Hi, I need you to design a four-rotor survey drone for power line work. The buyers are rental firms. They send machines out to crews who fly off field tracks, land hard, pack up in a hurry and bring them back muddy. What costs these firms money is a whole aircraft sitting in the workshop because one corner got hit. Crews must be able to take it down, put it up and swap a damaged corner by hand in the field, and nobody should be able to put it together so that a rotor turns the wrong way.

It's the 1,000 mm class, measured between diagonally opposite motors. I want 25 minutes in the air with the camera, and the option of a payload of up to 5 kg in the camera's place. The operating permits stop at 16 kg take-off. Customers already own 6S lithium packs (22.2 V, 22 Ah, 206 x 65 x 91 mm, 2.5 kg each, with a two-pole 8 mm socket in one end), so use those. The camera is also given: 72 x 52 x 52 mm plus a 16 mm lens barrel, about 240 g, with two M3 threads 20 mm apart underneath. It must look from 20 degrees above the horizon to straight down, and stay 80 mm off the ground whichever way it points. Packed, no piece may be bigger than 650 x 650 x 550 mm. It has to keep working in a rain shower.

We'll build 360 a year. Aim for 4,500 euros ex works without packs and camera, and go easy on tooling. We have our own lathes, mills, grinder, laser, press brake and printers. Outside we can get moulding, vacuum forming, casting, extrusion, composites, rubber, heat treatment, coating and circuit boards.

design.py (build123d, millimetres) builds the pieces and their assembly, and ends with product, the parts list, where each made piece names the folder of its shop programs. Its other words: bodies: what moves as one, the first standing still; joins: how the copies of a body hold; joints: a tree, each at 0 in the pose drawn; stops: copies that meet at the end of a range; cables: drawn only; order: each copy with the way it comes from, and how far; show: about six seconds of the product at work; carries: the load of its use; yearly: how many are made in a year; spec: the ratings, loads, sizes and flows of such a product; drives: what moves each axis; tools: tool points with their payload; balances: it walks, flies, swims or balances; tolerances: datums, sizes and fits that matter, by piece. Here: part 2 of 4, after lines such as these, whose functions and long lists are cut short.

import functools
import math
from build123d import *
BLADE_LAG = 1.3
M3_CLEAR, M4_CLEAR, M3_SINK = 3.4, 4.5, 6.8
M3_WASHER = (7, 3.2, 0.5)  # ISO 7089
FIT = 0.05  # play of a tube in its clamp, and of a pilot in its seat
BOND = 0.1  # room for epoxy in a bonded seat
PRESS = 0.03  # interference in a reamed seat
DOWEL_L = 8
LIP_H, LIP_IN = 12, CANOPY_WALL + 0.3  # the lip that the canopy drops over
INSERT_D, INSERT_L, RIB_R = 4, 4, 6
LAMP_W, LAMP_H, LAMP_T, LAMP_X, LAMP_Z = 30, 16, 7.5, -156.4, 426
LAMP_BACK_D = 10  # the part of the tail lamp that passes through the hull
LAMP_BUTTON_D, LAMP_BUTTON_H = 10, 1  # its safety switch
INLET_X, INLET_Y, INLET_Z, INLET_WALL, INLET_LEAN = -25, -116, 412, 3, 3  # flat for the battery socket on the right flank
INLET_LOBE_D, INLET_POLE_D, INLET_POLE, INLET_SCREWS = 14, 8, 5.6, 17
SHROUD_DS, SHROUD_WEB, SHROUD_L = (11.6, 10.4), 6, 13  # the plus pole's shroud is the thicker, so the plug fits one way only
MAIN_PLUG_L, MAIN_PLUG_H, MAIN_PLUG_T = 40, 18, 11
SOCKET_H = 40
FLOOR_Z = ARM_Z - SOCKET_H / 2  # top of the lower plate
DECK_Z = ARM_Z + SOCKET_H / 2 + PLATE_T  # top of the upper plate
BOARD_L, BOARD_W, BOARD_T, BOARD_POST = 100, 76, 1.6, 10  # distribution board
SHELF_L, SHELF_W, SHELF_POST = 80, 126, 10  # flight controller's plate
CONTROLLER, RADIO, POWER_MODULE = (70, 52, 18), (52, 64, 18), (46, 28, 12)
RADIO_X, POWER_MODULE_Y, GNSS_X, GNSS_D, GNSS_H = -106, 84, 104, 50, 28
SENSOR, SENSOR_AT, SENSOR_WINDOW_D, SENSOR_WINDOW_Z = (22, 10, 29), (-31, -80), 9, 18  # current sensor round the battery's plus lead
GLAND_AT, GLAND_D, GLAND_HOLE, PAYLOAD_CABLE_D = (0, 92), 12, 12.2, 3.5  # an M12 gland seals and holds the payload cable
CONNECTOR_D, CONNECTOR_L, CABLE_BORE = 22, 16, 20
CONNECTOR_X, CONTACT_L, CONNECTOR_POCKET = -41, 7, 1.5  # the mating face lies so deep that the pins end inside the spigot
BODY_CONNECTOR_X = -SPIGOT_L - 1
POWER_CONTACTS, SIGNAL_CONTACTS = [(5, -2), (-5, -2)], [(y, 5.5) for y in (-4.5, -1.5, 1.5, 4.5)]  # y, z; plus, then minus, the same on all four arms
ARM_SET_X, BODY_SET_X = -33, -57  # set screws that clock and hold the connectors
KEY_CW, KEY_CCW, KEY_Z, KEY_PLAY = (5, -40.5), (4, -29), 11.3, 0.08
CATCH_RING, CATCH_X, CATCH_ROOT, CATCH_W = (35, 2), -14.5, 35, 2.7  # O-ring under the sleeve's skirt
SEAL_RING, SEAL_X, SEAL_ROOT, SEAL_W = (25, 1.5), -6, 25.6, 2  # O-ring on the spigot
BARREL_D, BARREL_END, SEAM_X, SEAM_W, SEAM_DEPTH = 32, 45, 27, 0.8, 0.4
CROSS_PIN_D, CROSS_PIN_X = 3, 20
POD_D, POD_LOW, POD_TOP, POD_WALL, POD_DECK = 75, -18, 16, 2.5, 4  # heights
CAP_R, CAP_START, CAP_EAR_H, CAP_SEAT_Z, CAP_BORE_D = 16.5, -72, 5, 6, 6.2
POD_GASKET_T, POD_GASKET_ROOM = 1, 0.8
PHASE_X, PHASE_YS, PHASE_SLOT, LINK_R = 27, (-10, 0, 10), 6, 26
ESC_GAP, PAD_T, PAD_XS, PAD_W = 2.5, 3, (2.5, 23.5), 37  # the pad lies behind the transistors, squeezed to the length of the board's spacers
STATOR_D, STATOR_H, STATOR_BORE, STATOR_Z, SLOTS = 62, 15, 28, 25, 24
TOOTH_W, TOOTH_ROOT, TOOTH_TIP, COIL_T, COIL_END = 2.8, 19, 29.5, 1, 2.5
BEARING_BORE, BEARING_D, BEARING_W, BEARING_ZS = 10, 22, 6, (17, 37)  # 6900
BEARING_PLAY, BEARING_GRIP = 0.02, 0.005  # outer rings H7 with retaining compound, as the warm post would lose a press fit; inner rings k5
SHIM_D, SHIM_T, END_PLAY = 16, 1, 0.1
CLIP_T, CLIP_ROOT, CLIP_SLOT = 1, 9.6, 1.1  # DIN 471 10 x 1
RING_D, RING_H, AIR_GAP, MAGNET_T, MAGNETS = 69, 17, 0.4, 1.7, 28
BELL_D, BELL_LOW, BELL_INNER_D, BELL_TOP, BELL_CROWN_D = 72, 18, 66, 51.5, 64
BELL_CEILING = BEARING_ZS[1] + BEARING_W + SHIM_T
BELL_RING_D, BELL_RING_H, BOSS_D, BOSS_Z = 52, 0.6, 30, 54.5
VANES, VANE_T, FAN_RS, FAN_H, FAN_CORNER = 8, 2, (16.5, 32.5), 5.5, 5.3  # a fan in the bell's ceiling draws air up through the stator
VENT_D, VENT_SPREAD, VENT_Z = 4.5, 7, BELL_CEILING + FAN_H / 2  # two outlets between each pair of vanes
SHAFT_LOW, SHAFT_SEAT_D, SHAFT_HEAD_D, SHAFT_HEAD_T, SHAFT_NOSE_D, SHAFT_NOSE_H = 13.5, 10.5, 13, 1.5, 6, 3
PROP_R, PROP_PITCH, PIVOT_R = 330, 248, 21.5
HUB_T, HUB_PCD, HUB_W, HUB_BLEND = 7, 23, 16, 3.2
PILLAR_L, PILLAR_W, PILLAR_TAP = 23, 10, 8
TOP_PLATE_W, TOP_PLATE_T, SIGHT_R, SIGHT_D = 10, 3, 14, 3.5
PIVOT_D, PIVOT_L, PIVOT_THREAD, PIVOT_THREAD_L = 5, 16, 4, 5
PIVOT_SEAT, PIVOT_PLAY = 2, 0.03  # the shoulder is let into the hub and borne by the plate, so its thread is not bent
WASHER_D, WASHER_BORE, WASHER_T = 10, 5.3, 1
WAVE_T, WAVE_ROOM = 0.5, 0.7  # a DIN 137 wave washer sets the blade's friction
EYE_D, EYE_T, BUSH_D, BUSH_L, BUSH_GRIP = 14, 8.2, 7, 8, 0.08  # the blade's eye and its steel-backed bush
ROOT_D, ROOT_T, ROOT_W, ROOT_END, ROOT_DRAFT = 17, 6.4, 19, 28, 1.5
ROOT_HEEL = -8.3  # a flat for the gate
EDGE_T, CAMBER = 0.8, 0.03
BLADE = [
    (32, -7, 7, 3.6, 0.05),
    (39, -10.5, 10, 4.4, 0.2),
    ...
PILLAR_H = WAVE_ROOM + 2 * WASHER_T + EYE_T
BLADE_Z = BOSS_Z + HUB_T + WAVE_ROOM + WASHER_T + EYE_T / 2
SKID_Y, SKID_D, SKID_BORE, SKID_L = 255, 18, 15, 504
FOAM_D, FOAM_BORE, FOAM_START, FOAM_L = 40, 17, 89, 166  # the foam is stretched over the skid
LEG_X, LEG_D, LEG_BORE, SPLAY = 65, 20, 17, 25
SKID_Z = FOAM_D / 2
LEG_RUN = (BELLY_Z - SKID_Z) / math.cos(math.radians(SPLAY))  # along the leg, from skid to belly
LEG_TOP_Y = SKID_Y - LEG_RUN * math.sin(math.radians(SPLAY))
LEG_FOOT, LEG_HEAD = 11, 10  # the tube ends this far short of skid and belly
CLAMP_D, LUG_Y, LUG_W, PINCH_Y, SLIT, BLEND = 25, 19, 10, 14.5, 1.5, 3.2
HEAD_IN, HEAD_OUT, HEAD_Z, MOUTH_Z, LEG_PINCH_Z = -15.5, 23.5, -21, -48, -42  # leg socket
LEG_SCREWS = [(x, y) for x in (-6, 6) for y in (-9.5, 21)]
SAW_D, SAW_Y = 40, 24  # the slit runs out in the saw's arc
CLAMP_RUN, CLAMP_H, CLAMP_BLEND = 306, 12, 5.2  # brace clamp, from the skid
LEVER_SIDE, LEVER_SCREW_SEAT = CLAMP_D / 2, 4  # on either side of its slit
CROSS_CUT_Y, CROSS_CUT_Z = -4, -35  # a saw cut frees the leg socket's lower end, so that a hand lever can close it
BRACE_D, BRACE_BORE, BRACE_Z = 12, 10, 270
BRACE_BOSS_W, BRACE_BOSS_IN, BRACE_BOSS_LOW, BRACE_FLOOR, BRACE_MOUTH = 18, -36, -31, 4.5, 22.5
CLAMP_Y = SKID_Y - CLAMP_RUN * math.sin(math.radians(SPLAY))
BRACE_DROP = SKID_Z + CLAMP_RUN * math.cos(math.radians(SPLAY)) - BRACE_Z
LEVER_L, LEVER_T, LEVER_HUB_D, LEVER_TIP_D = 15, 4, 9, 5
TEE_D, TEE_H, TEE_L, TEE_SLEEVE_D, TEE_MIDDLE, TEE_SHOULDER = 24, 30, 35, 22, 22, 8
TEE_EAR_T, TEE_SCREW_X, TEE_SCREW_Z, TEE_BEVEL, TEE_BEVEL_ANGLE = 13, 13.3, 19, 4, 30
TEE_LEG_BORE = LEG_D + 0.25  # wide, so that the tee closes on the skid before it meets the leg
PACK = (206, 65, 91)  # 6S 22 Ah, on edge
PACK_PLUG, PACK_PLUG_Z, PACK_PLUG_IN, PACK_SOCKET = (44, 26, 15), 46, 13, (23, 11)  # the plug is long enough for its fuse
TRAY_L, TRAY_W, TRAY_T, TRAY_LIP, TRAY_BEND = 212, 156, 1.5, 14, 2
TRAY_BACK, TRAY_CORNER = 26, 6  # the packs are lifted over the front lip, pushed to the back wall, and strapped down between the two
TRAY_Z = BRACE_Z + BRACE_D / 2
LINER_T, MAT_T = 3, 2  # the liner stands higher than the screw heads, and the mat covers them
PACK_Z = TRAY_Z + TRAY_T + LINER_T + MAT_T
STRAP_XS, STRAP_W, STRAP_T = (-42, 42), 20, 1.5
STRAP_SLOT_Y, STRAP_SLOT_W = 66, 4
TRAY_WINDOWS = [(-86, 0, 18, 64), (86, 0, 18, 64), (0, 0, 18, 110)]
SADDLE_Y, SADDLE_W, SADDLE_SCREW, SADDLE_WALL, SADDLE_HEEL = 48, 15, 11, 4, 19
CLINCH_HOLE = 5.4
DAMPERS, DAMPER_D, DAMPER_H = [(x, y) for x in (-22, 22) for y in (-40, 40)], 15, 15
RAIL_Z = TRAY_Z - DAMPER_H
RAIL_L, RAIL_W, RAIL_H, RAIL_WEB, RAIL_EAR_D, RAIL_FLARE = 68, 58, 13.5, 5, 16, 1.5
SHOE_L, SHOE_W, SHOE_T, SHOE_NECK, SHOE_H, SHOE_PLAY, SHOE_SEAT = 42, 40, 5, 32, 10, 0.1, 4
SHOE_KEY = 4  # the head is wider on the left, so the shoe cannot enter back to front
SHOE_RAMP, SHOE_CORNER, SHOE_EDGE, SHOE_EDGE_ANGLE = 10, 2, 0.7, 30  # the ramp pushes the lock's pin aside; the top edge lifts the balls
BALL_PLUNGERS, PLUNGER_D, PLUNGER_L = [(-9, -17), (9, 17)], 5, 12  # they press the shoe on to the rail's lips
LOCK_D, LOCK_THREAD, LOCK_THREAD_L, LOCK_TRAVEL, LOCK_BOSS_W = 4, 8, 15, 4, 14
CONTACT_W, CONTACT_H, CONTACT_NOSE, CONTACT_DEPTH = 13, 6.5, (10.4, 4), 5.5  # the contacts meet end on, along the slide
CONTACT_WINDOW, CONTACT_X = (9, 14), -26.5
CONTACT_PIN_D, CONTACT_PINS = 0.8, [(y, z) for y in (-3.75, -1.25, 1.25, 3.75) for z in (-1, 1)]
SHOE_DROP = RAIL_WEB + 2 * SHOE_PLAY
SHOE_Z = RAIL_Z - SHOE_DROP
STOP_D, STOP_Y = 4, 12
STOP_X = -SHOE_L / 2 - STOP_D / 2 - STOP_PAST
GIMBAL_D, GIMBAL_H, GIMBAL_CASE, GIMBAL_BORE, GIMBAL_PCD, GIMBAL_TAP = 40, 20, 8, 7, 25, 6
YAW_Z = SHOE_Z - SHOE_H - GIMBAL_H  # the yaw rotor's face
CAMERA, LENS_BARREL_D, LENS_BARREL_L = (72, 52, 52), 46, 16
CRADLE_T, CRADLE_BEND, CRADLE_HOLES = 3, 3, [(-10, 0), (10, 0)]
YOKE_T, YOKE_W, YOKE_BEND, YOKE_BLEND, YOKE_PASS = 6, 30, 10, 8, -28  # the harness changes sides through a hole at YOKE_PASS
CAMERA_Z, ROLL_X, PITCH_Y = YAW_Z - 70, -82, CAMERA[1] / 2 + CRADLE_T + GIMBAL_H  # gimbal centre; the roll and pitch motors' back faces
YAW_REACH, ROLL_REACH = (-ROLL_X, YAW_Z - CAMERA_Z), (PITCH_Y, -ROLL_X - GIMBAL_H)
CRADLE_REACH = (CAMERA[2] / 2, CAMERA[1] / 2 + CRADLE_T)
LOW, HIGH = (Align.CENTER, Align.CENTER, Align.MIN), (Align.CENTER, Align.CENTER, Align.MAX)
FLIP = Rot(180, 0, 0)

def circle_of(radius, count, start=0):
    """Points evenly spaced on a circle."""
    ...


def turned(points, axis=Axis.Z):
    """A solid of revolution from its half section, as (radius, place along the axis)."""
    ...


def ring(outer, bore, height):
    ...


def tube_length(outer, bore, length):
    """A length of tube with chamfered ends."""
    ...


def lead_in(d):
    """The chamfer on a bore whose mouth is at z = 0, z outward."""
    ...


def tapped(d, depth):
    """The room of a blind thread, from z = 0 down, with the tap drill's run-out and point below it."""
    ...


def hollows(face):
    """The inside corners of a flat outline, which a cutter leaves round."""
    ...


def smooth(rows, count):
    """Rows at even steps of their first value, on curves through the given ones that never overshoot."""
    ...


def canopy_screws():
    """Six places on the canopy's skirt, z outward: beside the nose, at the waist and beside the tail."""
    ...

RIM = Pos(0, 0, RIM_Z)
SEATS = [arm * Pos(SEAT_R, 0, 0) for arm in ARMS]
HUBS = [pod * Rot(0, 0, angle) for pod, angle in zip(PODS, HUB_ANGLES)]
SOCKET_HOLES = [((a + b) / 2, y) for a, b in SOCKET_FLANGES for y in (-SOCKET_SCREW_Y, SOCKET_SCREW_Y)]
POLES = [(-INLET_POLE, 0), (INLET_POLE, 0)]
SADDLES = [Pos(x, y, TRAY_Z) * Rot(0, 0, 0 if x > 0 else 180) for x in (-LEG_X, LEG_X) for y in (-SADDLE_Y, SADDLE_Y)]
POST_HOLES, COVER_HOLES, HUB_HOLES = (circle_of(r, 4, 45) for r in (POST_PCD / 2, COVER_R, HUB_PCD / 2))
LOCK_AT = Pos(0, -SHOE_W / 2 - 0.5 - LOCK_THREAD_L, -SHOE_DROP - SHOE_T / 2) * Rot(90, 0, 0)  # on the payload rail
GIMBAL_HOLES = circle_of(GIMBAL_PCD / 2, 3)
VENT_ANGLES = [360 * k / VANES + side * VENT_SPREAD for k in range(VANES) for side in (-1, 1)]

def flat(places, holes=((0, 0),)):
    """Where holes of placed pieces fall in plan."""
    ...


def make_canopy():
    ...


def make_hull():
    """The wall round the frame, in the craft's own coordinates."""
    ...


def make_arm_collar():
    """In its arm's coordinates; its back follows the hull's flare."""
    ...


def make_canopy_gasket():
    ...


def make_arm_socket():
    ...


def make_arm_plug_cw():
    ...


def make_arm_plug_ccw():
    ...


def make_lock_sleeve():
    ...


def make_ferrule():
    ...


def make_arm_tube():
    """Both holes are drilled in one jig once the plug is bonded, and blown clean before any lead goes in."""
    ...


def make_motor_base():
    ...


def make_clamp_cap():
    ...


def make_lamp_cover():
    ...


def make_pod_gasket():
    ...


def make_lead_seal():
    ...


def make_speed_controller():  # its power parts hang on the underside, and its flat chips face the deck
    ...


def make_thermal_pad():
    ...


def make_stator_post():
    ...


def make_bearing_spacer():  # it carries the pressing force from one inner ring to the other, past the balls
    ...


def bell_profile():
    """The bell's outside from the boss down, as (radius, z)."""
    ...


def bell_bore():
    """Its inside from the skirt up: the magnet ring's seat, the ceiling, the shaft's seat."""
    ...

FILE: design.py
def fan_pocket():
    """The room between two vanes, about the x axis."""
    with BuildSketch() as pocket:
        Circle(FAN_RS[1])
        Circle(FAN_RS[0], mode=Mode.SUBTRACT)
        for side, keep in ((1, Align.MAX), (-1, Align.MIN)):
            with Locations(Rot(0, 0, side * 180 / VANES) * Pos(0, -side * VANE_T / 2)):
                Rectangle(2 * BELL_D, BELL_D, align=(Align.CENTER, keep), mode=Mode.INTERSECT)
        fillet(pocket.vertices(), FAN_CORNER)
    return pocket.sketch


def make_motor_bell():
    with BuildPart() as bell:
        add(turned(bell_profile() + bell_bore()))
        with Locations(*[(x, y, BOSS_Z) for x, y in HUB_HOLES]):
            Hole(1.5, BOSS_Z - BELL_CEILING)
        with BuildSketch(Plane.XY.offset(BELL_CEILING)):
            with PolarLocations(0, VANES):
                add(fan_pocket())
        extrude(amount=FAN_H, mode=Mode.SUBTRACT)
        with Locations(*[Rot(0, 0, angle) * Pos(BELL_D / 2, 0, VENT_Z) * Rot(0, 90, 0) for angle in VENT_ANGLES]):
            Cylinder(VENT_D / 2, 10, mode=Mode.SUBTRACT)
    return bell.part


def shaft_profile():
    """The shaft from its lower end up, as (radius, z): circlip groove, bearing seats, press seat, head, and the hub's pilot."""
    r, tight, nose = (BEARING_BORE + BEARING_GRIP) / 2, (SHAFT_SEAT_D + PRESS) / 2, (SHAFT_NOSE_D - FIT) / 2
    groove, under, top = BEARING_ZS[0] - SHIM_T - END_PLAY, BOSS_Z - SHAFT_HEAD_T, BOSS_Z + SHAFT_NOSE_H
    return [(r - 0.3, SHAFT_LOW), (r, SHAFT_LOW + 0.3), (r, groove - CLIP_T), (CLIP_ROOT / 2, groove - CLIP_T), (CLIP_ROOT / 2, groove - CLIP_T + CLIP_SLOT), (r, groove - CLIP_T + CLIP_SLOT),
            (r, BELL_CEILING + 0.5), (tight, BELL_CEILING + 1.3), (tight, under), (SHAFT_HEAD_D / 2, under), (SHAFT_HEAD_D / 2, BOSS_Z - 0.1),
            (nose + 0.4, BOSS_Z - 0.1), (nose, BOSS_Z + 0.3), (nose, top - 0.5), (nose - 0.5, top)]


def make_motor_shaft():
    profile = shaft_profile()
    return turned([(0, profile[0][1]), *profile, (0, profile[-1][1])])


# ================================================================ propeller
def hub_outline():
    with BuildSketch() as outline:
        Circle(BOSS_D / 2)
        SlotCenterToCenter(2 * PIVOT_R, HUB_W)
        fillet(hollows(outline.face()), HUB_BLEND)
    return outline.sketch


def hub_pillar():
    with BuildSketch() as pillar:
        RectangleRounded(PILLAR_L, PILLAR_W, 2)
    return pillar.sketch


def make_propeller_hub():
    with BuildPart() as hub:
        extrude(hub_outline(), amount=HUB_T)
        extrude(hub_pillar(), amount=HUB_T + PILLAR_H)
        with Locations((0, 0, HUB_T + PILLAR_H)):
            add(tapped(3, PILLAR_TAP), mode=Mode.SUBTRACT)
        with Locations(FLIP):
            CounterSinkHole(SHAFT_NOSE_D / 2, SHAFT_NOSE_D / 2 + 0.5, SHAFT_NOSE_H + 0.5, 90)
        with Locations(*[(x, y, HUB_T) for x, y in HUB_HOLES]):
            Hole(1.6, HUB_T)
        with Locations((-PIVOT_R, 0, HUB_T), (PIVOT_R, 0, HUB_T)):
            CounterBoreHole(PIVOT_THREAD / 2, (PIVOT_D + PIVOT_PLAY) / 2, PIVOT_SEAT, HUB_T)
    return hub.part


def make_hub_plate():
    with BuildPart() as plate:
        with BuildSketch():
            SlotCenterToCenter(2 * PIVOT_R, TOP_PLATE_W)
            Circle(M3_CLEAR / 2, mode=Mode.SUBTRACT)
            with Locations((-SIGHT_R, 0), (SIGHT_R, 0)):
                Circle(SIGHT_D / 2, mode=Mode.SUBTRACT)
            with Locations((-PIVOT_R, 0), (PIVOT_R, 0)):
                Circle((PIVOT_D + PIVOT_PLAY) / 2, mode=Mode.SUBTRACT)
        extrude(amount=TOP_PLATE_T)
    return plate.part


def blade_stations():
    """Sections of a clockwise blade from the pivot out: for each, points (x, y, camber z, thickness) from nose to tail."""
    stations = []
    for radius, lead, trail, thick, share in smooth(BLADE, 38):
        slope, chord = math.tan(share * math.atan(PROP_PITCH / (2 * math.pi * radius))), trail - lead
        points = []
        for t in (0, 0.03, 0.1, 0.2, 0.35, 0.5, 0.7, 0.85, 1):
            y, full = lead + t * chord, 2.6 * math.sqrt(t) * (1 - t)
            points.append((radius - PIVOT_R, y, -slope * y + 4 * CAMBER * share * chord * t * (1 - t), EDGE_T + (thick - EDGE_T) * full))
        stations.append(points)
    return stations


def blade_root():
    """The flat root with its thicker eye, drafted both ways from its middle."""
    with BuildPart() as root:
        with BuildSketch():
            with BuildLine():
                ThreePointArc((0, ROOT_D / 2), (-ROOT_D / 2, 0), (0, -ROOT_D / 2))
                Line((0, -ROOT_D / 2), (ROOT_END / 2, -ROOT_W / 2))
                RadiusArc((ROOT_END / 2, -ROOT_W / 2), (ROOT_END - 2, -3), -ROOT_W)
                ThreePointArc((ROOT_END - 2, -3), (ROOT_END - 1, 0), (ROOT_END - 2, 3))
                RadiusArc((ROOT_END - 2, 3), (ROOT_END / 2, ROOT_W / 2), -ROOT_W)
                Line((ROOT_END / 2, ROOT_W / 2), (0, ROOT_D / 2))
            make_face()
            with Locations((ROOT_HEEL, 0)):
                Rectangle(2, ROOT_D, align=(Align.MAX, Align.CENTER), mode=Mode.SUBTRACT)
        extrude(amount=ROOT_T / 2, both=True, taper=ROOT_DRAFT)
        with BuildSketch():
            Circle(EYE_D / 2)
        extrude(amount=EYE_T / 2, both=True, taper=ROOT_DRAFT)
        Cylinder((BUSH_D - BUSH_GRIP) / 2, 2 * EYE_T, mode=Mode.SUBTRACT)
    return root.part


def blade_skin(points, side):
    """The upper (1) or lower (-1) curve of a section, from nose to tail."""
    return Edge.make_spline([Vector(x, y, z + side * t / 2) for x, y, z, t in points], parameters=list(range(len(points))))


@functools.cache
def make_blade_cw():
    skins = [(blade_skin(points, 1), blade_skin(points, -1)) for points in blade_stations()]
    with BuildPart() as blade:
        add(blade_root())
        add(Solid.make_loft([Wire([upper, Edge.make_line(upper @ 1, lower @ 1), lower, Edge.make_line(lower @ 0, upper @ 0)]) for upper, lower in skins]))
    return blade.part


def make_blade_ccw():
    with BuildPart() as blade:
        add(mirror(make_blade_cw(), about=Plane.XZ, mode=Mode.PRIVATE))
    return blade.part


# ================================================================ landing gear
def pinch_outline(lug_from, boss=None, blend=BLEND):
    """A ring round the leg with its pinch lug outward, and on the inner side a boss: (width, y of its end)."""
    with BuildSketch() as outline:
        Circle(CLAMP_D / 2)
        with Locations((-lug_from, 0)):
            Rectangle(lug_from + LUG_W / 2, LUG_Y, align=(Align.MIN, Align.MIN))
        if boss:
            Rectangle(boss[0], -boss[1], align=(Align.CENTER, Align.MAX))
        fillet(hollows(outline.face()), blend)
    return outline.sketch


def leg_socket_head():
    with BuildSketch() as head:
        with Locations((0, (HEAD_IN + HEAD_OUT) / 2)):
            RectangleRounded(CLAMP_D + 1, HEAD_OUT - HEAD_IN, 6)
    return head.sketch


def screw_head_relief():
    """The hollow in the leg socket's top that clears a screw of the arm socket, on the front leg or the rear."""
    x, y = flat(SEATS[:1], SOCKET_HOLES[1:2])[0]
    with BuildSketch() as relief:
        with Locations((0, y - LEG_TOP_Y)):
            SlotCenterToCenter(2 * abs(x - LEG_X), 7)
    return relief.sketch


def make_leg_socket():
    belly = Rot(-SPLAY, 0, 0)
    with BuildPart() as socket:
        extrude(Pos(0, 0, HEAD_Z) * leg_socket_head(), amount=10 - HEAD_Z)
        extrude(Pos(0, 0, MOUTH_Z) * pinch_outline(LEVER_SIDE), amount=HEAD_Z - MOUTH_Z)
        split(bisect_by=Plane(belly), keep=Keep.BOTTOM)
        with Locations((0, 0, -LEG_HEAD)):
            Cylinder((LEG_D + FIT) / 2, 50, align=HIGH, mode=Mode.SUBTRACT)
        add(Pos(0, 0, MOUTH_Z) * FLIP * lead_in(LEG_D + FIT), mode=Mode.SUBTRACT)
        extrude(belly * screw_head_relief(), amount=-2, mode=Mode.SUBTRACT)
        with Locations(*[belly * Pos(x, y) for x, y in LEG_SCREWS]):
            add(tapped(3, 7), mode=Mode.SUBTRACT)
        with BuildSketch(Plane.YZ):
            with Locations((SAW_Y, LEG_PINCH_Z - 10)):
                SlotCenterToCenter(20, SAW_D, rotation=90)
        extrude(amount=SLIT / 2, both=True, mode=Mode.SUBTRACT)
        with Locations((0, CROSS_CUT_Y, CROSS_CUT_Z)):
            Box(2 * CLAMP_D, 2 * LUG_Y, SLIT, align=(Align.CENTER, Align.MIN, Align.CENTER), mode=Mode.SUBTRACT)
        with Locations(Pos(0, PINCH_Y, LEG_PINCH_Z) * Rot(0, 90, 0)):  # for a screw and lever like the brace clamp's
            Cylinder(1.5, CLAMP_D, align=LOW, mode=Mode.SUBTRACT)
            Cylinder(M3_CLEAR / 2, CLAMP_D, align=HIGH, mode=Mode.SUBTRACT)
            with Locations((0, 0, LEVER_SCREW_SEAT)):
                Cylinder(CAP_BORE_D / 2, CLAMP_D, align=LOW, mode=Mode.SUBTRACT)
    return socket.part


def brace_clamp_foot():
    """The part of the boss that runs on below the ring."""
    with BuildSketch() as foot:
        with Locations((0, -LEG_D / 2 - 1)):
            Rectangle(BRACE_BOSS_W, -BRACE_BOSS_IN - LEG_D / 2 - 1, align=(Align.CENTER, Align.MAX))
    return foot.sketch


def make_brace_clamp():
    mouth = Rot(-SPLAY, 0, 0) * Pos(0, -BRACE_MOUTH, -BRACE_DROP) * Rot(90, 0, 0)  # z along the brace, toward the other leg
    with BuildPart() as clamp:
        extrude(pinch_outline(LEVER_SIDE, (BRACE_BOSS_W, BRACE_BOSS_IN), CLAMP_BLEND), amount=CLAMP_H / 2, both=True)
        extrude(brace_clamp_foot(), amount=BRACE_BOSS_LOW)
        Cylinder((LEG_D + FIT) / 2, CLAMP_H, mode=Mode.SUBTRACT)
        split(bisect_by=Plane(mouth), keep=Keep.BOTTOM)
        with Locations(mouth):
            Hole((BRACE_D + BOND) / 2, BRACE_MOUTH - BRACE_FLOOR)
            add(lead_in(BRACE_D + BOND), mode=Mode.SUBTRACT)
        with Locations(*[side * Pos(0, 0, CLAMP_H / 2) for side in (Location(), FLIP)]):
            add(lead_in(LEG_D + FIT), mode=Mode.SUBTRACT)
        Box(SLIT, LUG_Y + 1, CLAMP_H, align=(Align.CENTER, Align.MIN, Align.CENTER), mode=Mode.SUBTRACT)
        with Locations(Pos(0, PINCH_Y, 0) * Rot(0, 90, 0)):  # the screw is locked in one jaw's thread, and the lever draws the other jaw in
            Cylinder(1.5, CLAMP_D, align=LOW, mode=Mode.SUBTRACT)
            Cylinder(M3_CLEAR / 2, CLAMP_D, align=HIGH, mode=Mode.SUBTRACT)
            with Locations((0, 0, LEVER_SCREW_SEAT)):
                Cylinder(CAP_BORE_D / 2, CLAMP_D, align=LOW, mode=Mode.SUBTRACT)
    return clamp.part


def make_clamp_lever():
    lean = math.asin((LEVER_HUB_D - LEVER_TIP_D) / 2 / LEVER_L)
    hub, tip = ([(x + d / 2 * math.sin(lean), side * d / 2 * math.cos(lean)) for side in (1, -1)] for x, d in ((0, LEVER_HUB_D), (LEVER_L, LEVER_TIP_D)))
    with BuildPart() as lever:
        with BuildSketch():
            with BuildLine():
                ThreePointArc(hub[0], (-LEVER_HUB_D / 2, 0), hub[1])
                Line(hub[1], tip[1])
                ThreePointArc(tip[1], (LEVER_L + LEVER_TIP_D / 2, 0), tip[0])
                Line(tip[0], hub[0])
            make_face()
            Circle(1.5, mode=Mode.SUBTRACT)
        extrude(amount=LEVER_T)
    return lever.part


def tee_top():
    """The tee seen along the leg: its sleeve and both ears."""
    with BuildSketch() as outline:
        Circle(TEE_D / 2)
        Rectangle(TEE_L, TEE_EAR_T)
        fillet(hollows(outline.face()), BLEND)
    return outline.sketch


def tee_end():
    """The tee's ends seen along the skid."""
    with BuildSketch() as outline:
        Circle(TEE_SLEEVE_D / 2)
        Rectangle(TEE_EAR_T, TEE_H, align=(Align.CENTER, Align.MIN))
        fillet(hollows(outline.face()), BLEND)
    return outline.sketch


def tee_middle():
    """Its middle, seen the same way."""
    with BuildSketch() as outline:
        Circle(TEE_D / 2)
        Rectangle(TEE_D, TEE_H, align=(Align.CENTER, Align.MIN))
    return outline.sketch


def make_skid_tee():
    with BuildPart() as tee:
        extrude(Plane.YZ * tee_end(), amount=TEE_L / 2, both=True)
        extrude(Plane.YZ * tee_middle(), amount=TEE_MIDDLE / 2, both=True)
        with BuildSketch(Plane.XY.offset(TEE_SHOULDER)):
            Rectangle(2 * TEE_L, 2 * TEE_D)
            add(tee_top(), mode=Mode.SUBTRACT)
        extrude(amount=TEE_H, mode=Mode.SUBTRACT)
        Cylinder((SKID_D + FIT) / 2, 2 * TEE_L, rotation=(0, 90, 0), mode=Mode.SUBTRACT)
        with Locations((0, 0, LEG_FOOT)):
            Cylinder(TEE_LEG_BORE / 2, TEE_H, align=LOW, mode=Mode.SUBTRACT)
        with Locations(*[Rot(0, turn, 0) * Pos(0, 0, TEE_L / 2) for turn in (90, -90)]):
            add(lead_in(SKID_D + FIT), mode=Mode.SUBTRACT)
        add(Pos(0, 0, TEE_H) * lead_in(TEE_LEG_BORE), mode=Mode.SUBTRACT)
        with Locations(*[Rot(0, 0, turn) * Pos(TEE_L / 2 - TEE_BEVEL, 0, TEE_H) * Rot(0, -TEE_BEVEL_ANGLE, 0) for turn in (0, 180)]):
            Box(TEE_BEVEL, TEE_D, TEE_H, align=(Align.MIN, Align.CENTER, Align.CENTER), mode=Mode.SUBTRACT)
        Box(2 * TEE_L, SLIT, 2 * TEE_H, align=LOW, mode=Mode.SUBTRACT)
        with Locations(*[Pos(x, 0, TEE_SCREW_Z) * Rot(-90, 0, 0) for x in (-TEE_SCREW_X, TEE_SCREW_X)]):
            Cylinder(M3_CLEAR / 2, TEE_D, align=LOW, mode=Mode.SUBTRACT)
            Cylinder(1.5, TEE_D, align=HIGH, mode=Mode.SUBTRACT)
            with Locations((0, 0, TEE_EAR_T / 2)):
                Cylinder(CAP_BORE_D / 2, TEE_D, align=LOW, mode=Mode.SUBTRACT)
    return tee.part


def make_skid_sleeve():
    return ring(FOAM_D, FOAM_BORE, FOAM_L)


# ================================================================ battery bay and payload mount
def tray_cuts():
    """Holes, strap slots and windows in the tray's floor."""
    with BuildSketch() as cuts:
        with Locations(*flat(SADDLES, [(SADDLE_SCREW, 0)])):
            Circle(CLINCH_HOLE / 2)
        with Locations(*DAMPERS):
            Circle(M4_CLEAR / 2)
        with Locations(*[(x, y) for x in STRAP_XS for y in (-STRAP_SLOT_Y, STRAP_SLOT_Y)]):
            RectangleRounded(STRAP_W + 2, STRAP_SLOT_W, 1)
        for x, y, length, width in TRAY_WINDOWS:
            with Locations((x, y)):
                RectangleRounded(length, width, 6)
    return cuts.sketch


def tray_walls():
    """The tray's four walls: turn from the front, distance from the middle, length and height."""
    across, along = TRAY_W - 2 * TRAY_CORNER, TRAY_L - 2 * TRAY_CORNER
    return [(90, TRAY_W / 2, along, TRAY_LIP), (270, TRAY_W / 2, along, TRAY_LIP), (0, TRAY_L / 2, across, TRAY_LIP), (180, TRAY_L / 2, across, TRAY_BACK)]


def make_battery_tray():
    outer = TRAY_BEND + TRAY_T
    with BuildPart() as tray:
        Box(TRAY_L - 2 * outer, TRAY_W - 2 * outer, TRAY_T, align=LOW)
        for turn, reach, length, height in tray_walls():
            with BuildSketch(Plane.XZ.rotated((0, 0, turn))):
                with Locations((reach - outer, outer)):
                    Circle(outer)
                    Circle(TRAY_BEND, mode=Mode.SUBTRACT)
                    Rectangle(outer, outer, align=(Align.MIN, Align.MAX), mode=Mode.INTERSECT)
                with Locations((reach, outer)):
                    Rectangle(TRAY_T, height - outer, align=(Align.MAX, Align.MIN))
            extrude(amount=length / 2, both=True)
        extrude(tray_cuts(), amount=TRAY_T, mode=Mode.SUBTRACT)
    return tray.part


def mat_outline():
    with BuildSketch() as outline:
        RectangleRounded(PACK[0] - 2, 2 * STRAP_SLOT_Y - STRAP_SLOT_W - 2, 5)
    return outline.sketch


def make_tray_liner():
    with BuildPart() as liner:
        extrude(mat_outline(), amount=LINER_T)
        with Locations(*flat(SADDLES, [(SADDLE_SCREW, 0)]), *DAMPERS):
            Cylinder(5.5, 3 * LINER_T, mode=Mode.SUBTRACT)
    return liner.part


def make_battery_mat():
    with BuildPart() as mat:
        extrude(mat_outline(), amount=MAT_T)
    return mat.part


def saddle_section():
    """A toe clamp: its heel bears on the tray, its hook draws the brace up against it. The tray's underside is y = 0."""
    r, low = (BRACE_D + 2 * FIT) / 2, -BRACE_D - SADDLE_WALL
    with BuildSketch() as section:
        Polygon((-r - SADDLE_WALL, -2), (-r - SADDLE_WALL, low + 4), (-r + 1, low), (SADDLE_HEEL, low), (SADDLE_HEEL, 0), (SADDLE_HEEL - 3, 0), (SADDLE_HEEL - 3, -2), align=None)
        with Locations((0, r - BRACE_D + 5)):
            SlotCenterToCenter(10, 2 * r, rotation=90, mode=Mode.SUBTRACT)
    return section.sketch


def make_bay_saddle():
    with BuildPart() as saddle:
        extrude(Plane.XZ * saddle_section(), amount=SADDLE_W / 2, both=True)
        with Locations((SADDLE_SCREW, 0, 0)):
            Hole(M4_CLEAR / 2, 2 * BRACE_D)
    return saddle.part


def rail_outline(ears):
    """The rail's body with the lock's boss; with ears, its top layer, which hangs on the dampers."""
    with BuildSketch() as outline:
        Rectangle(RAIL_L, RAIL_W)
        Rectangle(LOCK_BOSS_W, SHOE_W / 2 + 0.5 + LOCK_THREAD_L, align=(Align.CENTER, Align.MAX))
        if ears:
            with Locations(*[(x, 0) for x, y in DAMPERS if y > 0]):
                SlotCenterToCenter(2 * DAMPERS[-1][1], RAIL_EAR_D, rotation=90)
            Rectangle(2 * DAMPERS[-1][0], 2 * (SHOE_W / 2 + 0.5 + LOCK_THREAD_L))
        fillet(hollows(outline.face()), BLEND)
    return outline.sketch


def rail_slot(more=0):
    """The T-slot seen along the slide, from one lip round to the other, as (y, z); with more, its flared mouth."""
    right, left, neck = -SHOE_W / 2 - SHOE_PLAY - more, SHOE_W / 2 + SHOE_KEY + SHOE_PLAY + more, (SHOE_NECK + 1) / 2 + more
    roof, lip, low = more - RAIL_WEB, -SHOE_DROP - SHOE_T - more, -RAIL_H - 3
    return [(-neck, low), (-neck, lip), (right, lip), (right, roof), (left, roof), (left, lip), (neck, lip), (neck, low)]


def contact_window(play=0):
    with BuildSketch() as window:
        with Locations((CONTACT_X, 0)):
            RectangleRounded(CONTACT_WINDOW[0] - play, CONTACT_WINDOW[1] - play, 2.6)
    return window.sketch


def make_payload_rail():
    with BuildPart() as rail:
        extrude(rail_outline(True), amount=-RAIL_WEB)
        extrude(rail_outline(False), amount=-RAIL_H)
        for x, more in ((-RAIL_L / 2, 0), (RAIL_L / 2 - RAIL_FLARE, 0), (RAIL_L / 2, RAIL_FLARE)):
            with BuildSketch(Plane.YZ.offset(x)):
                Polygon(*rail_slot(more), align=None)
        loft(ruled=True, mode=Mode.SUBTRACT)
        extrude(contact_window(), amount=-RAIL_WEB, mode=Mode.SUBTRACT)
        for d, places in ((M4_CLEAR, DAMPERS), (PLUNGER_D, BALL_PLUNGERS), (STOP_D - PRESS, [(STOP_X, STOP_Y)])):
            with Locations(*places):
                Hole(d / 2, RAIL_WEB)
        with Locations(LOCK_AT):
            add(turned([(0, 0), (LOCK_THREAD / 2, 0), (LOCK_THREAD / 2, -LOCK_THREAD_L - 0.4), (3.5, -LOCK_THREAD_L - 0.4), (3.5, -LOCK_THREAD_L - 2), (0, -LOCK_THREAD_L - 4.1)]), mode=Mode.SUBTRACT)
    return rail.part


def shoe_outline():
    """The head in plan; it leads with -x, where its right corner is the ramp for the lock's pin."""
    x, right, left, c = SHOE_L / 2, -SHOE_W / 2, SHOE_W / 2 + SHOE_KEY, SHOE_CORNER
    with BuildSketch() as outline:
        Polygon((-x, -SHOE_NECK / 2), (SHOE_RAMP - x, right), (x - c, right), (x, right + c), (x, left - c), (x - c, left), (c - x, left), (-x, left - c), align=None)
    return outline.sketch


def shoe_neck():
    with BuildSketch() as neck:
        Rectangle(SHOE_L, SHOE_NECK)
        chamfer(neck.vertices().group_by(Axis.X)[0], SHOE_CORNER)
    return neck.sketch


def contact_channel(play=0):
    """The seat of the shoe's contacts, from its leading end to the cable hole."""
    with BuildSketch() as channel:
        Circle((CONTACT_W - play) / 2)
        Rectangle(SHOE_L / 2, CONTACT_W - play, align=(Align.MAX, Align.CENTER))
    return channel.sketch


def make_payload_shoe():
    with BuildPart() as shoe:
        extrude(shoe_outline(), amount=-SHOE_T)
        chamfer(shoe.edges().group_by(Axis.Z)[-1], SHOE_EDGE / math.tan(math.radians(SHOE_EDGE_ANGLE)), SHOE_EDGE, reference=shoe.faces().sort_by(Axis.Z)[-1])
        extrude(Pos(0, 0, -SHOE_T) * shoe_neck(), amount=SHOE_T - SHOE_H)
        with BuildSketch():  # notch for the lock's pin
            with Locations((0, -SHOE_W / 2)):
                SlotCenterToCenter(2 * (LOCK_TRAVEL - 0.3), LOCK_D + 0.1, rotation=90)
        extrude(amount=-SHOE_H, mode=Mode.SUBTRACT)
        extrude(contact_channel(), amount=-CONTACT_H, mode=Mode.SUBTRACT)
        Hole(GIMBAL_BORE / 2, SHOE_H)
        with Locations(*GIMBAL_HOLES):
            CounterBoreHole(M3_CLEAR / 2, CAP_BORE_D / 2, SHOE_H - SHOE_SEAT, SHOE_H)
    return shoe.part


# ================================================================ camera gimbal
def yoke_foot(along, down):
    """Where a gimbal arm carries the next motor: z points into that motor."""
    return Plane((-along, 0, -down), x_dir=(0, 0, -1), z_dir=(1, 0, 0)).location


def elbow_leg(length, width):
    """One leg of a bent arm: a round pad at the origin, and a bar toward -x."""
    with BuildSketch() as leg:
        Circle(GIMBAL_D / 2)
        Rectangle(length, width, align=(Align.MAX, Align.CENTER))
        if width < GIMBAL_D:
            fillet(hollows(leg.face()), YOKE_BLEND)
    return leg.sketch


def elbow(along, down, thickness, width, radius):
    """A bent arm that hangs under one motor's rotor at z = 0, and carries a pad at right angles to it."""
    with BuildPart() as arm:
        extrude(elbow_leg(along - radius, width), amount=-thickness)
        extrude(yoke_foot(along, down) * elbow_leg(down - thickness - radius, width), amount=-thickness)
        with BuildSketch(Plane.XZ):
            with Locations((radius - along, -thickness - radius)):
                Circle(radius + thickness)
                Circle(radius, mode=Mode.SUBTRACT)
                Rectangle(radius + thickness, radius + thickness, align=(Align.MAX, Align.MIN), mode=Mode.INTERSECT)
        extrude(amount=width / 2, both=True)
        Hole(GIMBAL_BORE / 2, thickness)
    return arm.part


def yoke(along, down):
    with BuildPart() as arm:
        add(elbow(along, down, YOKE_T, YOKE_W, YOKE_BEND))
        with Locations((YOKE_PASS, 0, 0), yoke_foot(along, down)):
            Hole(GIMBAL_BORE / 2, YOKE_T)
        with Locations(*[face * Pos(x, y) for face in (Location(), yoke_foot(along, down)) for x, y in GIMBAL_HOLES]):
            Hole(M3_CLEAR / 2, YOKE_T)
    return arm.part


def make_yaw_arm():
    return yoke(*YAW_REACH)


def make_roll_arm():
    return yoke(*ROLL_REACH)


def make_camera_cradle():
    """An angle from the pitch motor under the camera."""
    with BuildPart() as cradle:
        add(elbow(*CRADLE_REACH, CRADLE_T, GIMBAL_D, CRADLE_BEND))
        with Locations(*[Pos(x, y, -CRADLE_T) * FLIP for x, y in GIMBAL_HOLES]):
            CounterSinkHole(M3_CLEAR / 2, M3_SINK / 2, CRADLE_T, 90)
        with Locations(*[yoke_foot(*CRADLE_REACH) * Pos(y, x) for x, y in CRADLE_HOLES]):
            Hole(M3_CLEAR / 2, CRADLE_T)
    return cradle.part


# ================================================================ bought parts
def screw(section, key, top, depth):
    with BuildPart() as part:
        add(turned(section))
        with BuildSketch(Plane.XY.offset(top)):
            RegularPolygon(key / 2, 6, major_radius=False)
        extrude(amount=-depth, mode=Mode.SUBTRACT)
    return part.part


def shank(d, length):
    return [(0, -length), (0.38 * d, -length), (d / 2, 0.12 * d - length)]


@functools.cache
def cap_screw(length):  # ISO 4762 M3
    return screw([*shank(3, length), (1.5, 0), (2.75, 0), (2.75, 2.7), (2.5, 3), (0, 3)], 2.5, 3, 1.6)


@functools.cache
def button_screw(length, d=3):  # ISO 7380
    r, k = 0.95 * d, 0.55 * d
    return screw([*shank(d, length), (d / 2, 0), (r, 0), (r, 0.15 * k), (0.91 * r, 0.4 * k), (0.7 * r, 0.76 * k), (0.45 * r, k), (0, k)], {3: 2, 4: 2.5}[d], k, 0.65 * k)


@functools.cache
def sunk_screw(length):  # ISO 10642 M3
    return screw([*shank(3, length), (1.5, -1.86), (3.36, 0), (0, 0)], 2, 0, 1.3)


def set_screw(length):  # ISO 4026 M3
    return screw([*shank(3, length), (1.5, 0), (0, 0)], 1.5, 0, 1.5)


def make_canopy_screw():
    return screw([*shank(3, 6), (1.5, 0), (3, 0), (3, 0.6), (2.8, 0.8), (0, 0.8)], 1.5, 0.8, 1.6)


def make_pivot_screw():
    return screw([*shank(PIVOT_THREAD, PIVOT_THREAD_L), (PIVOT_THREAD / 2, 0), (PIVOT_D / 2, 0), (PIVOT_D / 2, PIVOT_L), (4.5, PIVOT_L), (4.5, PIVOT_L + 3.5), (4, PIVOT_L + 4), (0, PIVOT_L + 4)], 3, PIVOT_L + 4, 2.5)


def make_thumb_screw():
    with BuildPart() as part:
        add(turned([*shank(4, 20), (2, 0), (7.6, 0), (8, 0.4), (8, 3.1), (7.6, 3.5), (0, 3.5)]))
        with Locations(*circle_of(8.3, 16)):
            Cylinder(0.7, 8, mode=Mode.SUBTRACT)
    return part.part


def hexagon(flats, thread, length):
    """A nut or a standoff."""
    with BuildPart() as part:
        with BuildSketch():
            RegularPolygon(flats / 2, 6, major_radius=False)
            Circle(thread / 2, mode=Mode.SUBTRACT)
        extrude(amount=length)
    return part.part


def o_ring(bore, cord):
    with BuildPart() as part:
        Torus((bore + cord) / 2, cord / 2)
    return part.part


def pin(d, length):
    r = d / 2
    return turned([(0, 0), (r - 0.4, 0), (r, 0.4), (r, length - 0.4), (r - 0.4, length), (0, length)])


def make_insert():
    return turned([(1.5, 0), (INSERT_D / 2, 0), (INSERT_D / 2, -INSERT_L), (1.5, -INSERT_L)])


def make_clinch_nut():
    return turned([(2, -0.9), (CLINCH_HOLE / 2, -0.9), (CLINCH_HOLE / 2, 0), (3.95, 0), (3.95, 2), (2, 2)])


def make_bearing_outer():
    r, w = BEARING_D / 2, BEARING_W
    return turned([(7, 0.3), (9.4, 0.3), (9.4, 0), (r, 0), (r, w), (9.4, w), (9.4, w - 0.3), (7, w - 0.3)])


def make_circlip():
    inner = CLIP_ROOT / 2
    with BuildPart() as clip:
        with BuildSketch():
            with Locations((0, 0.36)):
                Circle(inner + 1.45)
            with Locations((0, -0.6 * inner)):
                Rectangle(8.4, 8, align=(Align.CENTER, Align.MAX))
            Circle(inner + 3.3, mode=Mode.INTERSECT)
            Circle(inner, mode=Mode.SUBTRACT)
            Rectangle(2.4, 12, align=(Align.CENTER, Align.MAX), mode=Mode.SUBTRACT)
            with Locations((-2.7, -6), (2.7, -6)):
                Circle(0.75, mode=Mode.SUBTRACT)
        extrude(amount=CLIP_T)
    return clip.part


def make_stator_core():
    with BuildPart() as core:
        with BuildSketch():
            Circle(STATOR_D / 2)
            Circle(TOOTH_TIP, mode=Mode.SUBTRACT)
            with PolarLocations(STATOR_D / 2, SLOTS, 180 / SLOTS):
                Rectangle(5, 1.6, mode=Mode.SUBTRACT)
            with PolarLocations((TOOTH_ROOT + TOOTH_TIP) / 2, SLOTS):
                Rectangle(TOOTH_TIP - TOOTH_ROOT + 1, TOOTH_W)
            Circle(TOOTH_ROOT)
            Circle(STATOR_BORE / 2, mode=Mode.SUBTRACT)
        extrude(amount=STATOR_H)
    return core.part


def make_stator_winding():
    with BuildPart() as winding:
        for k in range(SLOTS):
            with BuildSketch(Plane.YZ.offset(TOOTH_ROOT + 0.6), mode=Mode.PRIVATE) as coil:
                with Locations((0, STATOR_H / 2)):
                    RectangleRounded(TOOTH_W + 2 * COIL_T, STATOR_H + 2 * COIL_END, 2)
                    Rectangle(TOOTH_W, STATOR_H, mode=Mode.SUBTRACT)
            extrude(Rot(0, 0, 360 * k / SLOTS) * coil.sketch, amount=TOOTH_TIP - TOOTH_ROOT - 1.2)
        with Locations((0, 0, -COIL_END - 0.6)):  # the links between the coils
            add(ring(2 * LINK_R + 2, 2 * LINK_R - 3, 1.6))
    return winding.part


def make_magnet_ring():
    inner = STATOR_D / 2 + AIR_GAP
    with BuildPart() as part:
        with BuildSketch():
            Circle(inner + MAGNET_T)
            with PolarLocations(inner + 1, MAGNETS):
                Rectangle(4, 1.4, mode=Mode.SUBTRACT)
            Circle(inner, mode=Mode.SUBTRACT)
        extrude(amount=RING_H)
        add(ring(RING_D, 2 * (inner + MAGNET_T) - 0.1, RING_H))
    return part.part

def connector_half(start, set_x):
    """The round body of a connector in the coupling's coordinates, with the pocket for its set screw."""
    with BuildPart() as body:
        with BuildSketch(Plane.YZ.offset(start)):
            Circle((CONNECTOR_D - BOND) / 2)
        extrude(amount=CONNECTOR_L)
        with Locations(Pos(set_x, 0, -CONNECTOR_D / 2) * FLIP):
            Hole(1.55, CONNECTOR_POCKET)
    return body.part


def contact_pattern(play=0):
    with BuildSketch(Plane.YZ.offset(CONNECTOR_X)) as contacts:
        for d, places in ((4, POWER_CONTACTS), (1.2, SIGNAL_CONTACTS)):
            with Locations(*places):
                Circle((d + play) / 2)
    return contacts.sketch


def make_arm_connector():
    with BuildPart() as plug:
        add(connector_half(CONNECTOR_X, ARM_SET_X))
        extrude(contact_pattern(), amount=-CONTACT_L)
    return plug.part


def make_body_connector():
    """The live half: its contacts lie in a nose that enters the spigot."""
    with BuildPart() as socket:
        add(connector_half(BODY_CONNECTOR_X - CONNECTOR_L, BODY_SET_X))
        r, face = CONNECTOR_D / 2 - 0.3, CONNECTOR_X - 0.3
        add(turned([(0, BODY_CONNECTOR_X), (r, BODY_CONNECTOR_X), (r, face - 1), (r - 0.6, face), (0, face)], Axis.X))
        extrude(contact_pattern(0.1), amount=-CONTACT_L - 1, mode=Mode.SUBTRACT)
    return socket.part


def case(size, corner=4, edge=1.5):
    """A bought box that stands on z = 0."""
    with BuildPart() as box:
        with BuildSketch():
            RectangleRounded(size[0], size[1], corner)
        extrude(amount=size[2])
        chamfer(box.edges().group_by(Axis.Z)[-1], edge)
    return box.part


def make_flight_controller():
    with BuildPart() as box:
        add(case(CONTROLLER))
        with Locations(*[(x, y, CONTROLLER[2]) for x in (-CONTROLLER[0] / 2 + 9, CONTROLLER[0] / 2 - 9) for y in (-15, -5, 5, 15)]):
            Box(4, 8, 6, mode=Mode.SUBTRACT)  # sockets
    return box.part


def make_current_sensor():
    with BuildPart() as sensor:
        add(case(SENSOR, 2, 1))
        with Locations((0, 0, SENSOR_WINDOW_Z)):
            Cylinder(SENSOR_WINDOW_D / 2, 2 * SENSOR[1], rotation=(90, 0, 0), mode=Mode.SUBTRACT)
    return sensor.part


def make_gnss_receiver():
    r = GNSS_D / 2
    return turned([(0, 0), (14, 0), (14, 2), (5, 4), (5, GNSS_H - 15), (r, GNSS_H - 13), (r, GNSS_H - 6), (r - 4, GNSS_H - 2), (r - 12, GNSS_H), (0, GNSS_H)])


def make_antenna():
    return turned([(0, 9), (3.175, 9), (3.175, 0), (5, 0), (5, -26), (4, -30), (3, -106), (2, -108), (0, -108)])


def make_cable_gland():
    """z = 0 seals on the plate, z outward."""
    r, bore = GLAND_D / 2, PAYLOAD_CABLE_D / 2
    with BuildPart() as gland:
        add(turned([(3.9, -7), (r, -7), (r, 0), (7.5, 0), (7.5, 1), (6.2, 1), (6.2, 6), (7.2, 6), (7.2, 15), (6.4, 19), (4.7, 21), (bore, 21), (bore, 5), (3.9, 5)]))
        for z, height in ((1, 4), (6, 7.5)):
            add(Pos(0, 0, z) * hexagon(15, GLAND_D, height))
    return gland.part


def make_tail_lamp():
    with BuildPart() as lamp:
        add(case((LAMP_W, LAMP_H, LAMP_T), 4, 1.5))
        Cylinder(LAMP_BACK_D / 2, 8, align=HIGH)
        Cylinder(LAMP_BUTTON_D / 2, LAMP_T + LAMP_BUTTON_H, align=LOW)
    return lamp.part


def shroud_outline(more=0):
    with BuildSketch() as outline:
        for pole, d in zip(POLES, SHROUD_DS):
            with Locations(pole):
                Circle((d + more) / 2)
        Rectangle(2 * INLET_POLE, SHROUD_WEB + more)
    return outline.sketch


def make_battery_socket():
    """The dead half, with its pins at the bottom of a well. z = 0 is the hull's flat, z outward."""
    with BuildPart() as socket:
        with BuildSketch():
            with Locations(*POLES):
                Circle(INLET_LOBE_D / 2)
        extrude(amount=-SHROUD_L - 3)
        with BuildSketch(Plane.XY.offset(-INLET_WALL)):
            RectangleRounded(2 * INLET_SCREWS + 7, INLET_LOBE_D + 3, 3)
            with Locations((-INLET_SCREWS, 0), (INLET_SCREWS, 0)):
                Circle(1.5, mode=Mode.SUBTRACT)
        extrude(amount=-5)
        extrude(shroud_outline(0.2), amount=-SHROUD_L - 0.5, mode=Mode.SUBTRACT)
        with Locations(*[(x, y, -2) for x, y in POLES]):
            Cylinder((INLET_POLE_D + PRESS) / 2, SHROUD_L - 1, align=HIGH)
    return socket.part


def make_battery_plug():
    """The live half: its sprung sleeves lie sunk in an insulating shroud, each in a bore of its own."""
    half = MAIN_PLUG_L / 2
    with BuildPart() as plug:
        with BuildSketch(Plane.XZ):
            with BuildLine():
                Polyline((half, MAIN_PLUG_T - 3), (half, 0), (-half, 0), (-half, MAIN_PLUG_T - 2))
                ThreePointArc((-half, MAIN_PLUG_T - 2), (-2, MAIN_PLUG_T), (half, MAIN_PLUG_T - 3))
            make_face()
        extrude(amount=MAIN_PLUG_H / 2, both=True)
        fillet(plug.edges().filter_by(Axis.Z), 2.5)
        extrude(shroud_outline(), amount=-SHROUD_L)
        with Locations(*POLES):
            Cylinder(INLET_POLE_D / 2, SHROUD_L, align=HIGH, mode=Mode.SUBTRACT)
    return plug.part


def make_battery_pack():
    with BuildPart() as pack:
        Box(*PACK, align=LOW)
        fillet(pack.edges(), 4)
        with Locations((-PACK[0] / 2, 0, PACK_PLUG_Z)):
            Box(2 * PACK_PLUG_IN + 1, *PACK_SOCKET, mode=Mode.SUBTRACT)  # its socket
    return pack.part


def make_pack_plug():
    with BuildPart() as plug:
        Box(*PACK_PLUG, align=(Align.MAX, Align.CENTER, Align.CENTER))
        fillet(plug.edges().filter_by(Axis.X), 3)
        Box(PACK_PLUG_IN, PACK_SOCKET[0] + PRESS, PACK_SOCKET[1] + PRESS, align=(Align.MIN, Align.CENTER, Align.CENTER))
    return plug.part


def make_battery_strap():
    high = PACK_Z + PACK[2] - TRAY_Z
    with BuildPart() as strap:
        with BuildSketch(Plane.YZ):
            with Locations((0, high / 2)):
                RectangleRounded(2 * PACK[1] + 2 * STRAP_T, high + 2 * STRAP_T, 1 + STRAP_T)
                RectangleRounded(2 * PACK[1], high, 1, mode=Mode.SUBTRACT)
        extrude(amount=STRAP_W / 2, both=True)
    return strap.part


def make_damper():
    r, h = DAMPER_D / 2, DAMPER_H
    return turned([(0, 5.5), (2, 5.5), (2, 0), (r, 0), (r, 2), (r - 1.5, 5), (r - 1.5, h - 5), (r, h - 2), (r, h), (2, h), (2, h - 5.5), (0, h - 5.5)])


def make_lock_body():
    with BuildPart() as body:
        Cylinder(LOCK_THREAD / 2, LOCK_THREAD_L, align=HIGH)
        chamfer(body.edges().group_by(Axis.Z)[0], 0.6)
        with BuildSketch():
            RegularPolygon(5, 6, major_radius=False)
        extrude(amount=5)
        Cylinder(LOCK_D / 2 + 0.03, 4 * LOCK_THREAD_L, mode=Mode.SUBTRACT)
    return body.part


def make_lock_pin():
    r, tip = LOCK_D / 2, -LOCK_THREAD_L - LOCK_TRAVEL
    return turned([(0, tip), (r - 0.3, tip), (r, tip + 0.3), (r, 5), (5.6, 5), (6, 10.5), (8.5, 14.6), (9, 16.4), (8.4, 18.2), (5, 21.4), (0, 22.3)])


def make_ball_plunger():  # its ball is drawn pressed in by the shoe, 0.7 of its stroke of 0.9
    r, out = PLUNGER_D / 2, 2 * SHOE_PLAY
    with BuildPart() as plunger:
        add(turned([(0, 0), (r - 0.4, 0), (r, 0.4), (r, PLUNGER_L - 0.4), (r - 0.4, PLUNGER_L), (0, PLUNGER_L)]))
        with Locations((0, 0, 1.5 - out)):
            Sphere(1.5)
        with Locations((0, 0, PLUNGER_L)):
            Box(2 * PLUNGER_D, 0.8, 1.8, mode=Mode.SUBTRACT)
    return plunger.part


def make_rail_contacts():
    """The live half, with its sockets in a nose; it is pushed up through the rail's web to its shoulder, behind the shoe."""
    tip = CONTACT_DEPTH - 1 - SHOE_L / 2
    face = Plane.YZ.offset(tip).shift_origin((tip, 0, -SHOE_DROP - CONTACT_H / 2))
    with BuildPart() as block:
        extrude(Pos(0, 0, -RAIL_WEB) * contact_window(BOND), amount=RAIL_WEB + 9)
        with Locations((CONTACT_X, 0, -RAIL_WEB)):
            Box(CONTACT_WINDOW[0], CONTACT_WINDOW[1] + 3, SHOE_DROP + CONTACT_H - RAIL_WEB, align=HIGH)
        with BuildSketch(face):
            RectangleRounded(*CONTACT_NOSE, 0.8)
        extrude(amount=CONTACT_X - tip)
        with Locations(face):
            with Locations(*CONTACT_PINS):
                Hole(CONTACT_PIN_D / 2, CONTACT_DEPTH - 1)
    return block.part


def make_shoe_contacts():
    """Its pins stand in a well; a moulded tail lines the shoe's cable hole."""
    floor = CONTACT_DEPTH - SHOE_L / 2
    well = Plane.YZ.offset(floor).shift_origin((floor, 0, -CONTACT_H / 2))
    with BuildPart() as block:
        extrude(contact_channel(BOND), amount=-CONTACT_H)
        Cylinder((GIMBAL_BORE - BOND) / 2, SHOE_H, align=HIGH)
        with BuildSketch(well):
            RectangleRounded(CONTACT_NOSE[0] + 0.6, CONTACT_NOSE[1] + 0.6, 1)
            with Locations(*CONTACT_PINS):
                Circle(CONTACT_PIN_D / 2, mode=Mode.SUBTRACT)
        extrude(amount=-CONTACT_DEPTH, mode=Mode.SUBTRACT)
        with Locations((-SHOE_L / 2, 0, -CONTACT_H / 2)):
            Box(2, CONTACT_NOSE[0] - 1, CONTACT_NOSE[1], mode=Mode.SUBTRACT)
    return block.part


def make_skid_plug():  # its ribs, 0.8 over the bore when free, are drawn as fitted
    r = (SKID_BORE + PRESS) / 2
    ribs = [p for z in (-12, -8.5, -5) for p in ((r - 1.2, z), (r, z + 1), (r, z + 2), (r - 1.2, z + 2))]
    return turned([(0, -12), *ribs, (r - 1.2, 0), (SKID_D / 2, 0), (SKID_D / 2, 1.5), (SKID_D / 2 - 2, 3), (0, 3)])


def gimbal_motor_part(rotor):
    """Case or rotor of a gimbal motor, with its screwed face on z = 0."""
    r, bore, rest = GIMBAL_D / 2, GIMBAL_BORE / 2, GIMBAL_H - GIMBAL_CASE
    section = [(r, rest - 0.4), (8, rest - 0.4), (8, GIMBAL_TAP + 1), (bore, GIMBAL_TAP + 1)] if rotor else [(r, GIMBAL_CASE), (7.97, GIMBAL_CASE), (7.97, GIMBAL_H - GIMBAL_TAP - 1), (bore, GIMBAL_H - GIMBAL_TAP - 1)]
    with BuildPart() as part:
        add(turned([(bore, 0), (r - 0.8, 0), (r, 0.8), *section]))
        with Locations(*GIMBAL_HOLES):
            Cylinder(1.5, GIMBAL_TAP, align=LOW, mode=Mode.SUBTRACT)
    return part.part


def make_camera():
    front, r = CAMERA[0] / 2, LENS_BARREL_D / 2
    with BuildPart() as camera:
        Box(*CAMERA)
        fillet(camera.edges().filter_by(Axis.X), 7)
        chamfer(camera.faces().filter_by(Axis.X).edges(), 2)
        add(turned([(0, front), (r - 1.5, front), (r - 1.5, front + 5), (r, front + 6), (r, front + LENS_BARREL_L), (r - 3, front + LENS_BARREL_L), (r - 5, front + LENS_BARREL_L - 4), (0, front + LENS_BARREL_L - 4)], Axis.X))
        with Locations(*[Pos(x, y, -CAMERA[2] / 2) * FLIP for x, y in CRADLE_HOLES]):
            Hole(1.5, GIMBAL_TAP)
    return camera.part


def make_camera_lens():
    x = CAMERA[0] / 2 + LENS_BARREL_L - 4
    return turned([(0, x), (LENS_BARREL_D / 2 - 6, x), (LENS_BARREL_D / 2 - 6, x + 0.8), (10, x + 2.2), (0, x + 2.8)], Axis.X)


# ================================================================ places
ALONG_X = Rot(0, 90, 0)  # turns z to x
PIVOTS = [hub * Rot(0, 0, turn) * Pos(PIVOT_R, 0, 0) for hub in HUBS for turn in (0, 180)]
LAGS = [-BLADE_LAG, BLADE_LAG] * len(HUBS)
BLADES = [pivot * Pos(0, 0, BLADE_Z) * Rot(0, 0, lag) for pivot, lag in zip(PIVOTS, LAGS)]
HUB_TOP = BOSS_Z + HUB_T
ESC_Z, COVER_Z = POD_TOP - POD_DECK - ESC_GAP, POD_LOW - POD_GASKET_ROOM
SET_Z = CONNECTOR_POCKET - CONNECTOR_D / 2  # the tips of the connectors' set screws
BOARD_Z, SHELF_Z = FLOOR_Z + BOARD_POST, DECK_Z + SHELF_POST
SKID_ENDS = [Pos(0, y, SKID_Z) * Rot(0, turn, 0) for y in (SKID_Y, -SKID_Y) for turn in (90, -90)]  # z along the skid, from its middle
BRACE_L = 2 * (CLAMP_Y - BRACE_FLOOR)  # it seats on both clamps' floors, which sets their height on the legs
RAIL = Pos(0, 0, RAIL_Z)
YAW_ARM = Pos(0, 0, YAW_Z)
ROLL_ARM = Plane((ROLL_X + GIMBAL_H, 0, CAMERA_Z), x_dir=(0, -1, 0), z_dir=(-1, 0, 0)).location
EYE = Pos(0, 0, CAMERA_Z)
GIMBAL_CASES = [Pos(0, 0, SHOE_Z - SHOE_H) * FLIP, YAW_ARM * yoke_foot(*YAW_REACH), ROLL_ARM * yoke_foot(*ROLL_REACH)]
GIMBAL_ROTORS = [YAW_ARM, ROLL_ARM, EYE * Pos(0, PITCH_Y - GIMBAL_H, 0) * Rot(-90, 0, -90)]
CABLE_BUSHES = [arm * hole * FLIP for arm, reach in ((YAW_ARM, YAW_REACH), (ROLL_ARM, ROLL_REACH)) for hole in (Location(), Pos(YOKE_PASS, 0, 0), yoke_foot(*reach))]
PACK_YS = (-PACK[1] / 2, PACK[1] / 2)

if __name__ == "__main__":
    socket, plug_cw, plug_ccw, sleeve, ferrule, tube = make_arm_socket(), make_arm_plug_cw(), make_arm_plug_ccw(), make_lock_sleeve(), make_ferrule(), make_arm_tube()
    base, cap, cover, esc, pad = make_motor_base(), make_clamp_cap(), make_lamp_cover(), make_speed_controller(), make_thermal_pad()
    post, bell, shaft, hub, hub_plate = make_stator_post(), make_motor_bell(), make_motor_shaft(), make_propeller_hub(), make_hub_plate()
    blade_cw, blade_ccw, core, winding, magnets = make_blade_cw(), make_blade_ccw(), make_stator_core(), make_stator_winding(), make_magnet_ring()
    leg_socket, clamp, lever, tee, foam, saddle = make_leg_socket(), make_brace_clamp(), make_clamp_lever(), make_skid_tee(), make_skid_sleeve(), make_bay_saddle()
    leg, skid, brace, skid_plug = tube_length(LEG_D, LEG_BORE, LEG_RUN - LEG_FOOT - LEG_HEAD), tube_length(SKID_D, SKID_BORE, SKID_L), tube_length(BRACE_D, BRACE_BORE, BRACE_L), make_skid_plug()
    outer, inner, shim, clip = make_bearing_outer(), ring(13.8, BEARING_BORE, BEARING_W), ring(SHIM_D, BEARING_BORE, SHIM_T), make_circlip()
    friction, wave, bush, pivot_screw = ring(WASHER_D, WASHER_BORE, WASHER_T), ring(WASHER_D, WASHER_BORE, WAVE_T), ring(BUSH_D, PIVOT_D + FIT, BUSH_L), make_pivot_screw()
    pod_gasket, lead_seal, board_spacer, bearing_spacer, plunger = make_pod_gasket(), make_lead_seal(), ring(6, 3.2, ESC_GAP), make_bearing_spacer(), make_ball_plunger()
    female, male, short_set, long_set = make_body_connector(), make_arm_connector(), set_screw(4), set_screw(6)
    thick_key, thin_key, cross_pin = pin(KEY_CW[0], DOWEL_L), pin(KEY_CCW[0], DOWEL_L), pin(CROSS_PIN_D, BARREL_D)
    washer, low_screw, collar = ring(*M3_WASHER), make_canopy_screw(), make_arm_collar()
    catch, seal, insert, spacer, short_post = o_ring(*CATCH_RING), o_ring(*SEAL_RING), make_insert(), hexagon(5.5, 3, SOCKET_H), hexagon(5.5, 3, BOARD_POST)
    antenna, antenna_nut, clinch, thumb, damper = make_antenna(), hexagon(8, 6.35, 2.4), make_clinch_nut(), make_thumb_screw(), make_damper()
    pack, pack_plug, strap, gimbal_case, gimbal_rotor = make_battery_pack(), make_pack_plug(), make_battery_strap(), gimbal_motor_part(False), gimbal_motor_part(True)
    assembly = Compound(children=[
        Location() * make_hull(),  # Hull-1
        RIM * make_canopy(),  # Canopy-1
        RIM * make_canopy_gasket(),  # Canopy gasket-1
        *[RIM * place * Pos(0, 0, -LIP_IN) * insert for place in canopy_screws()],  # Canopy insert
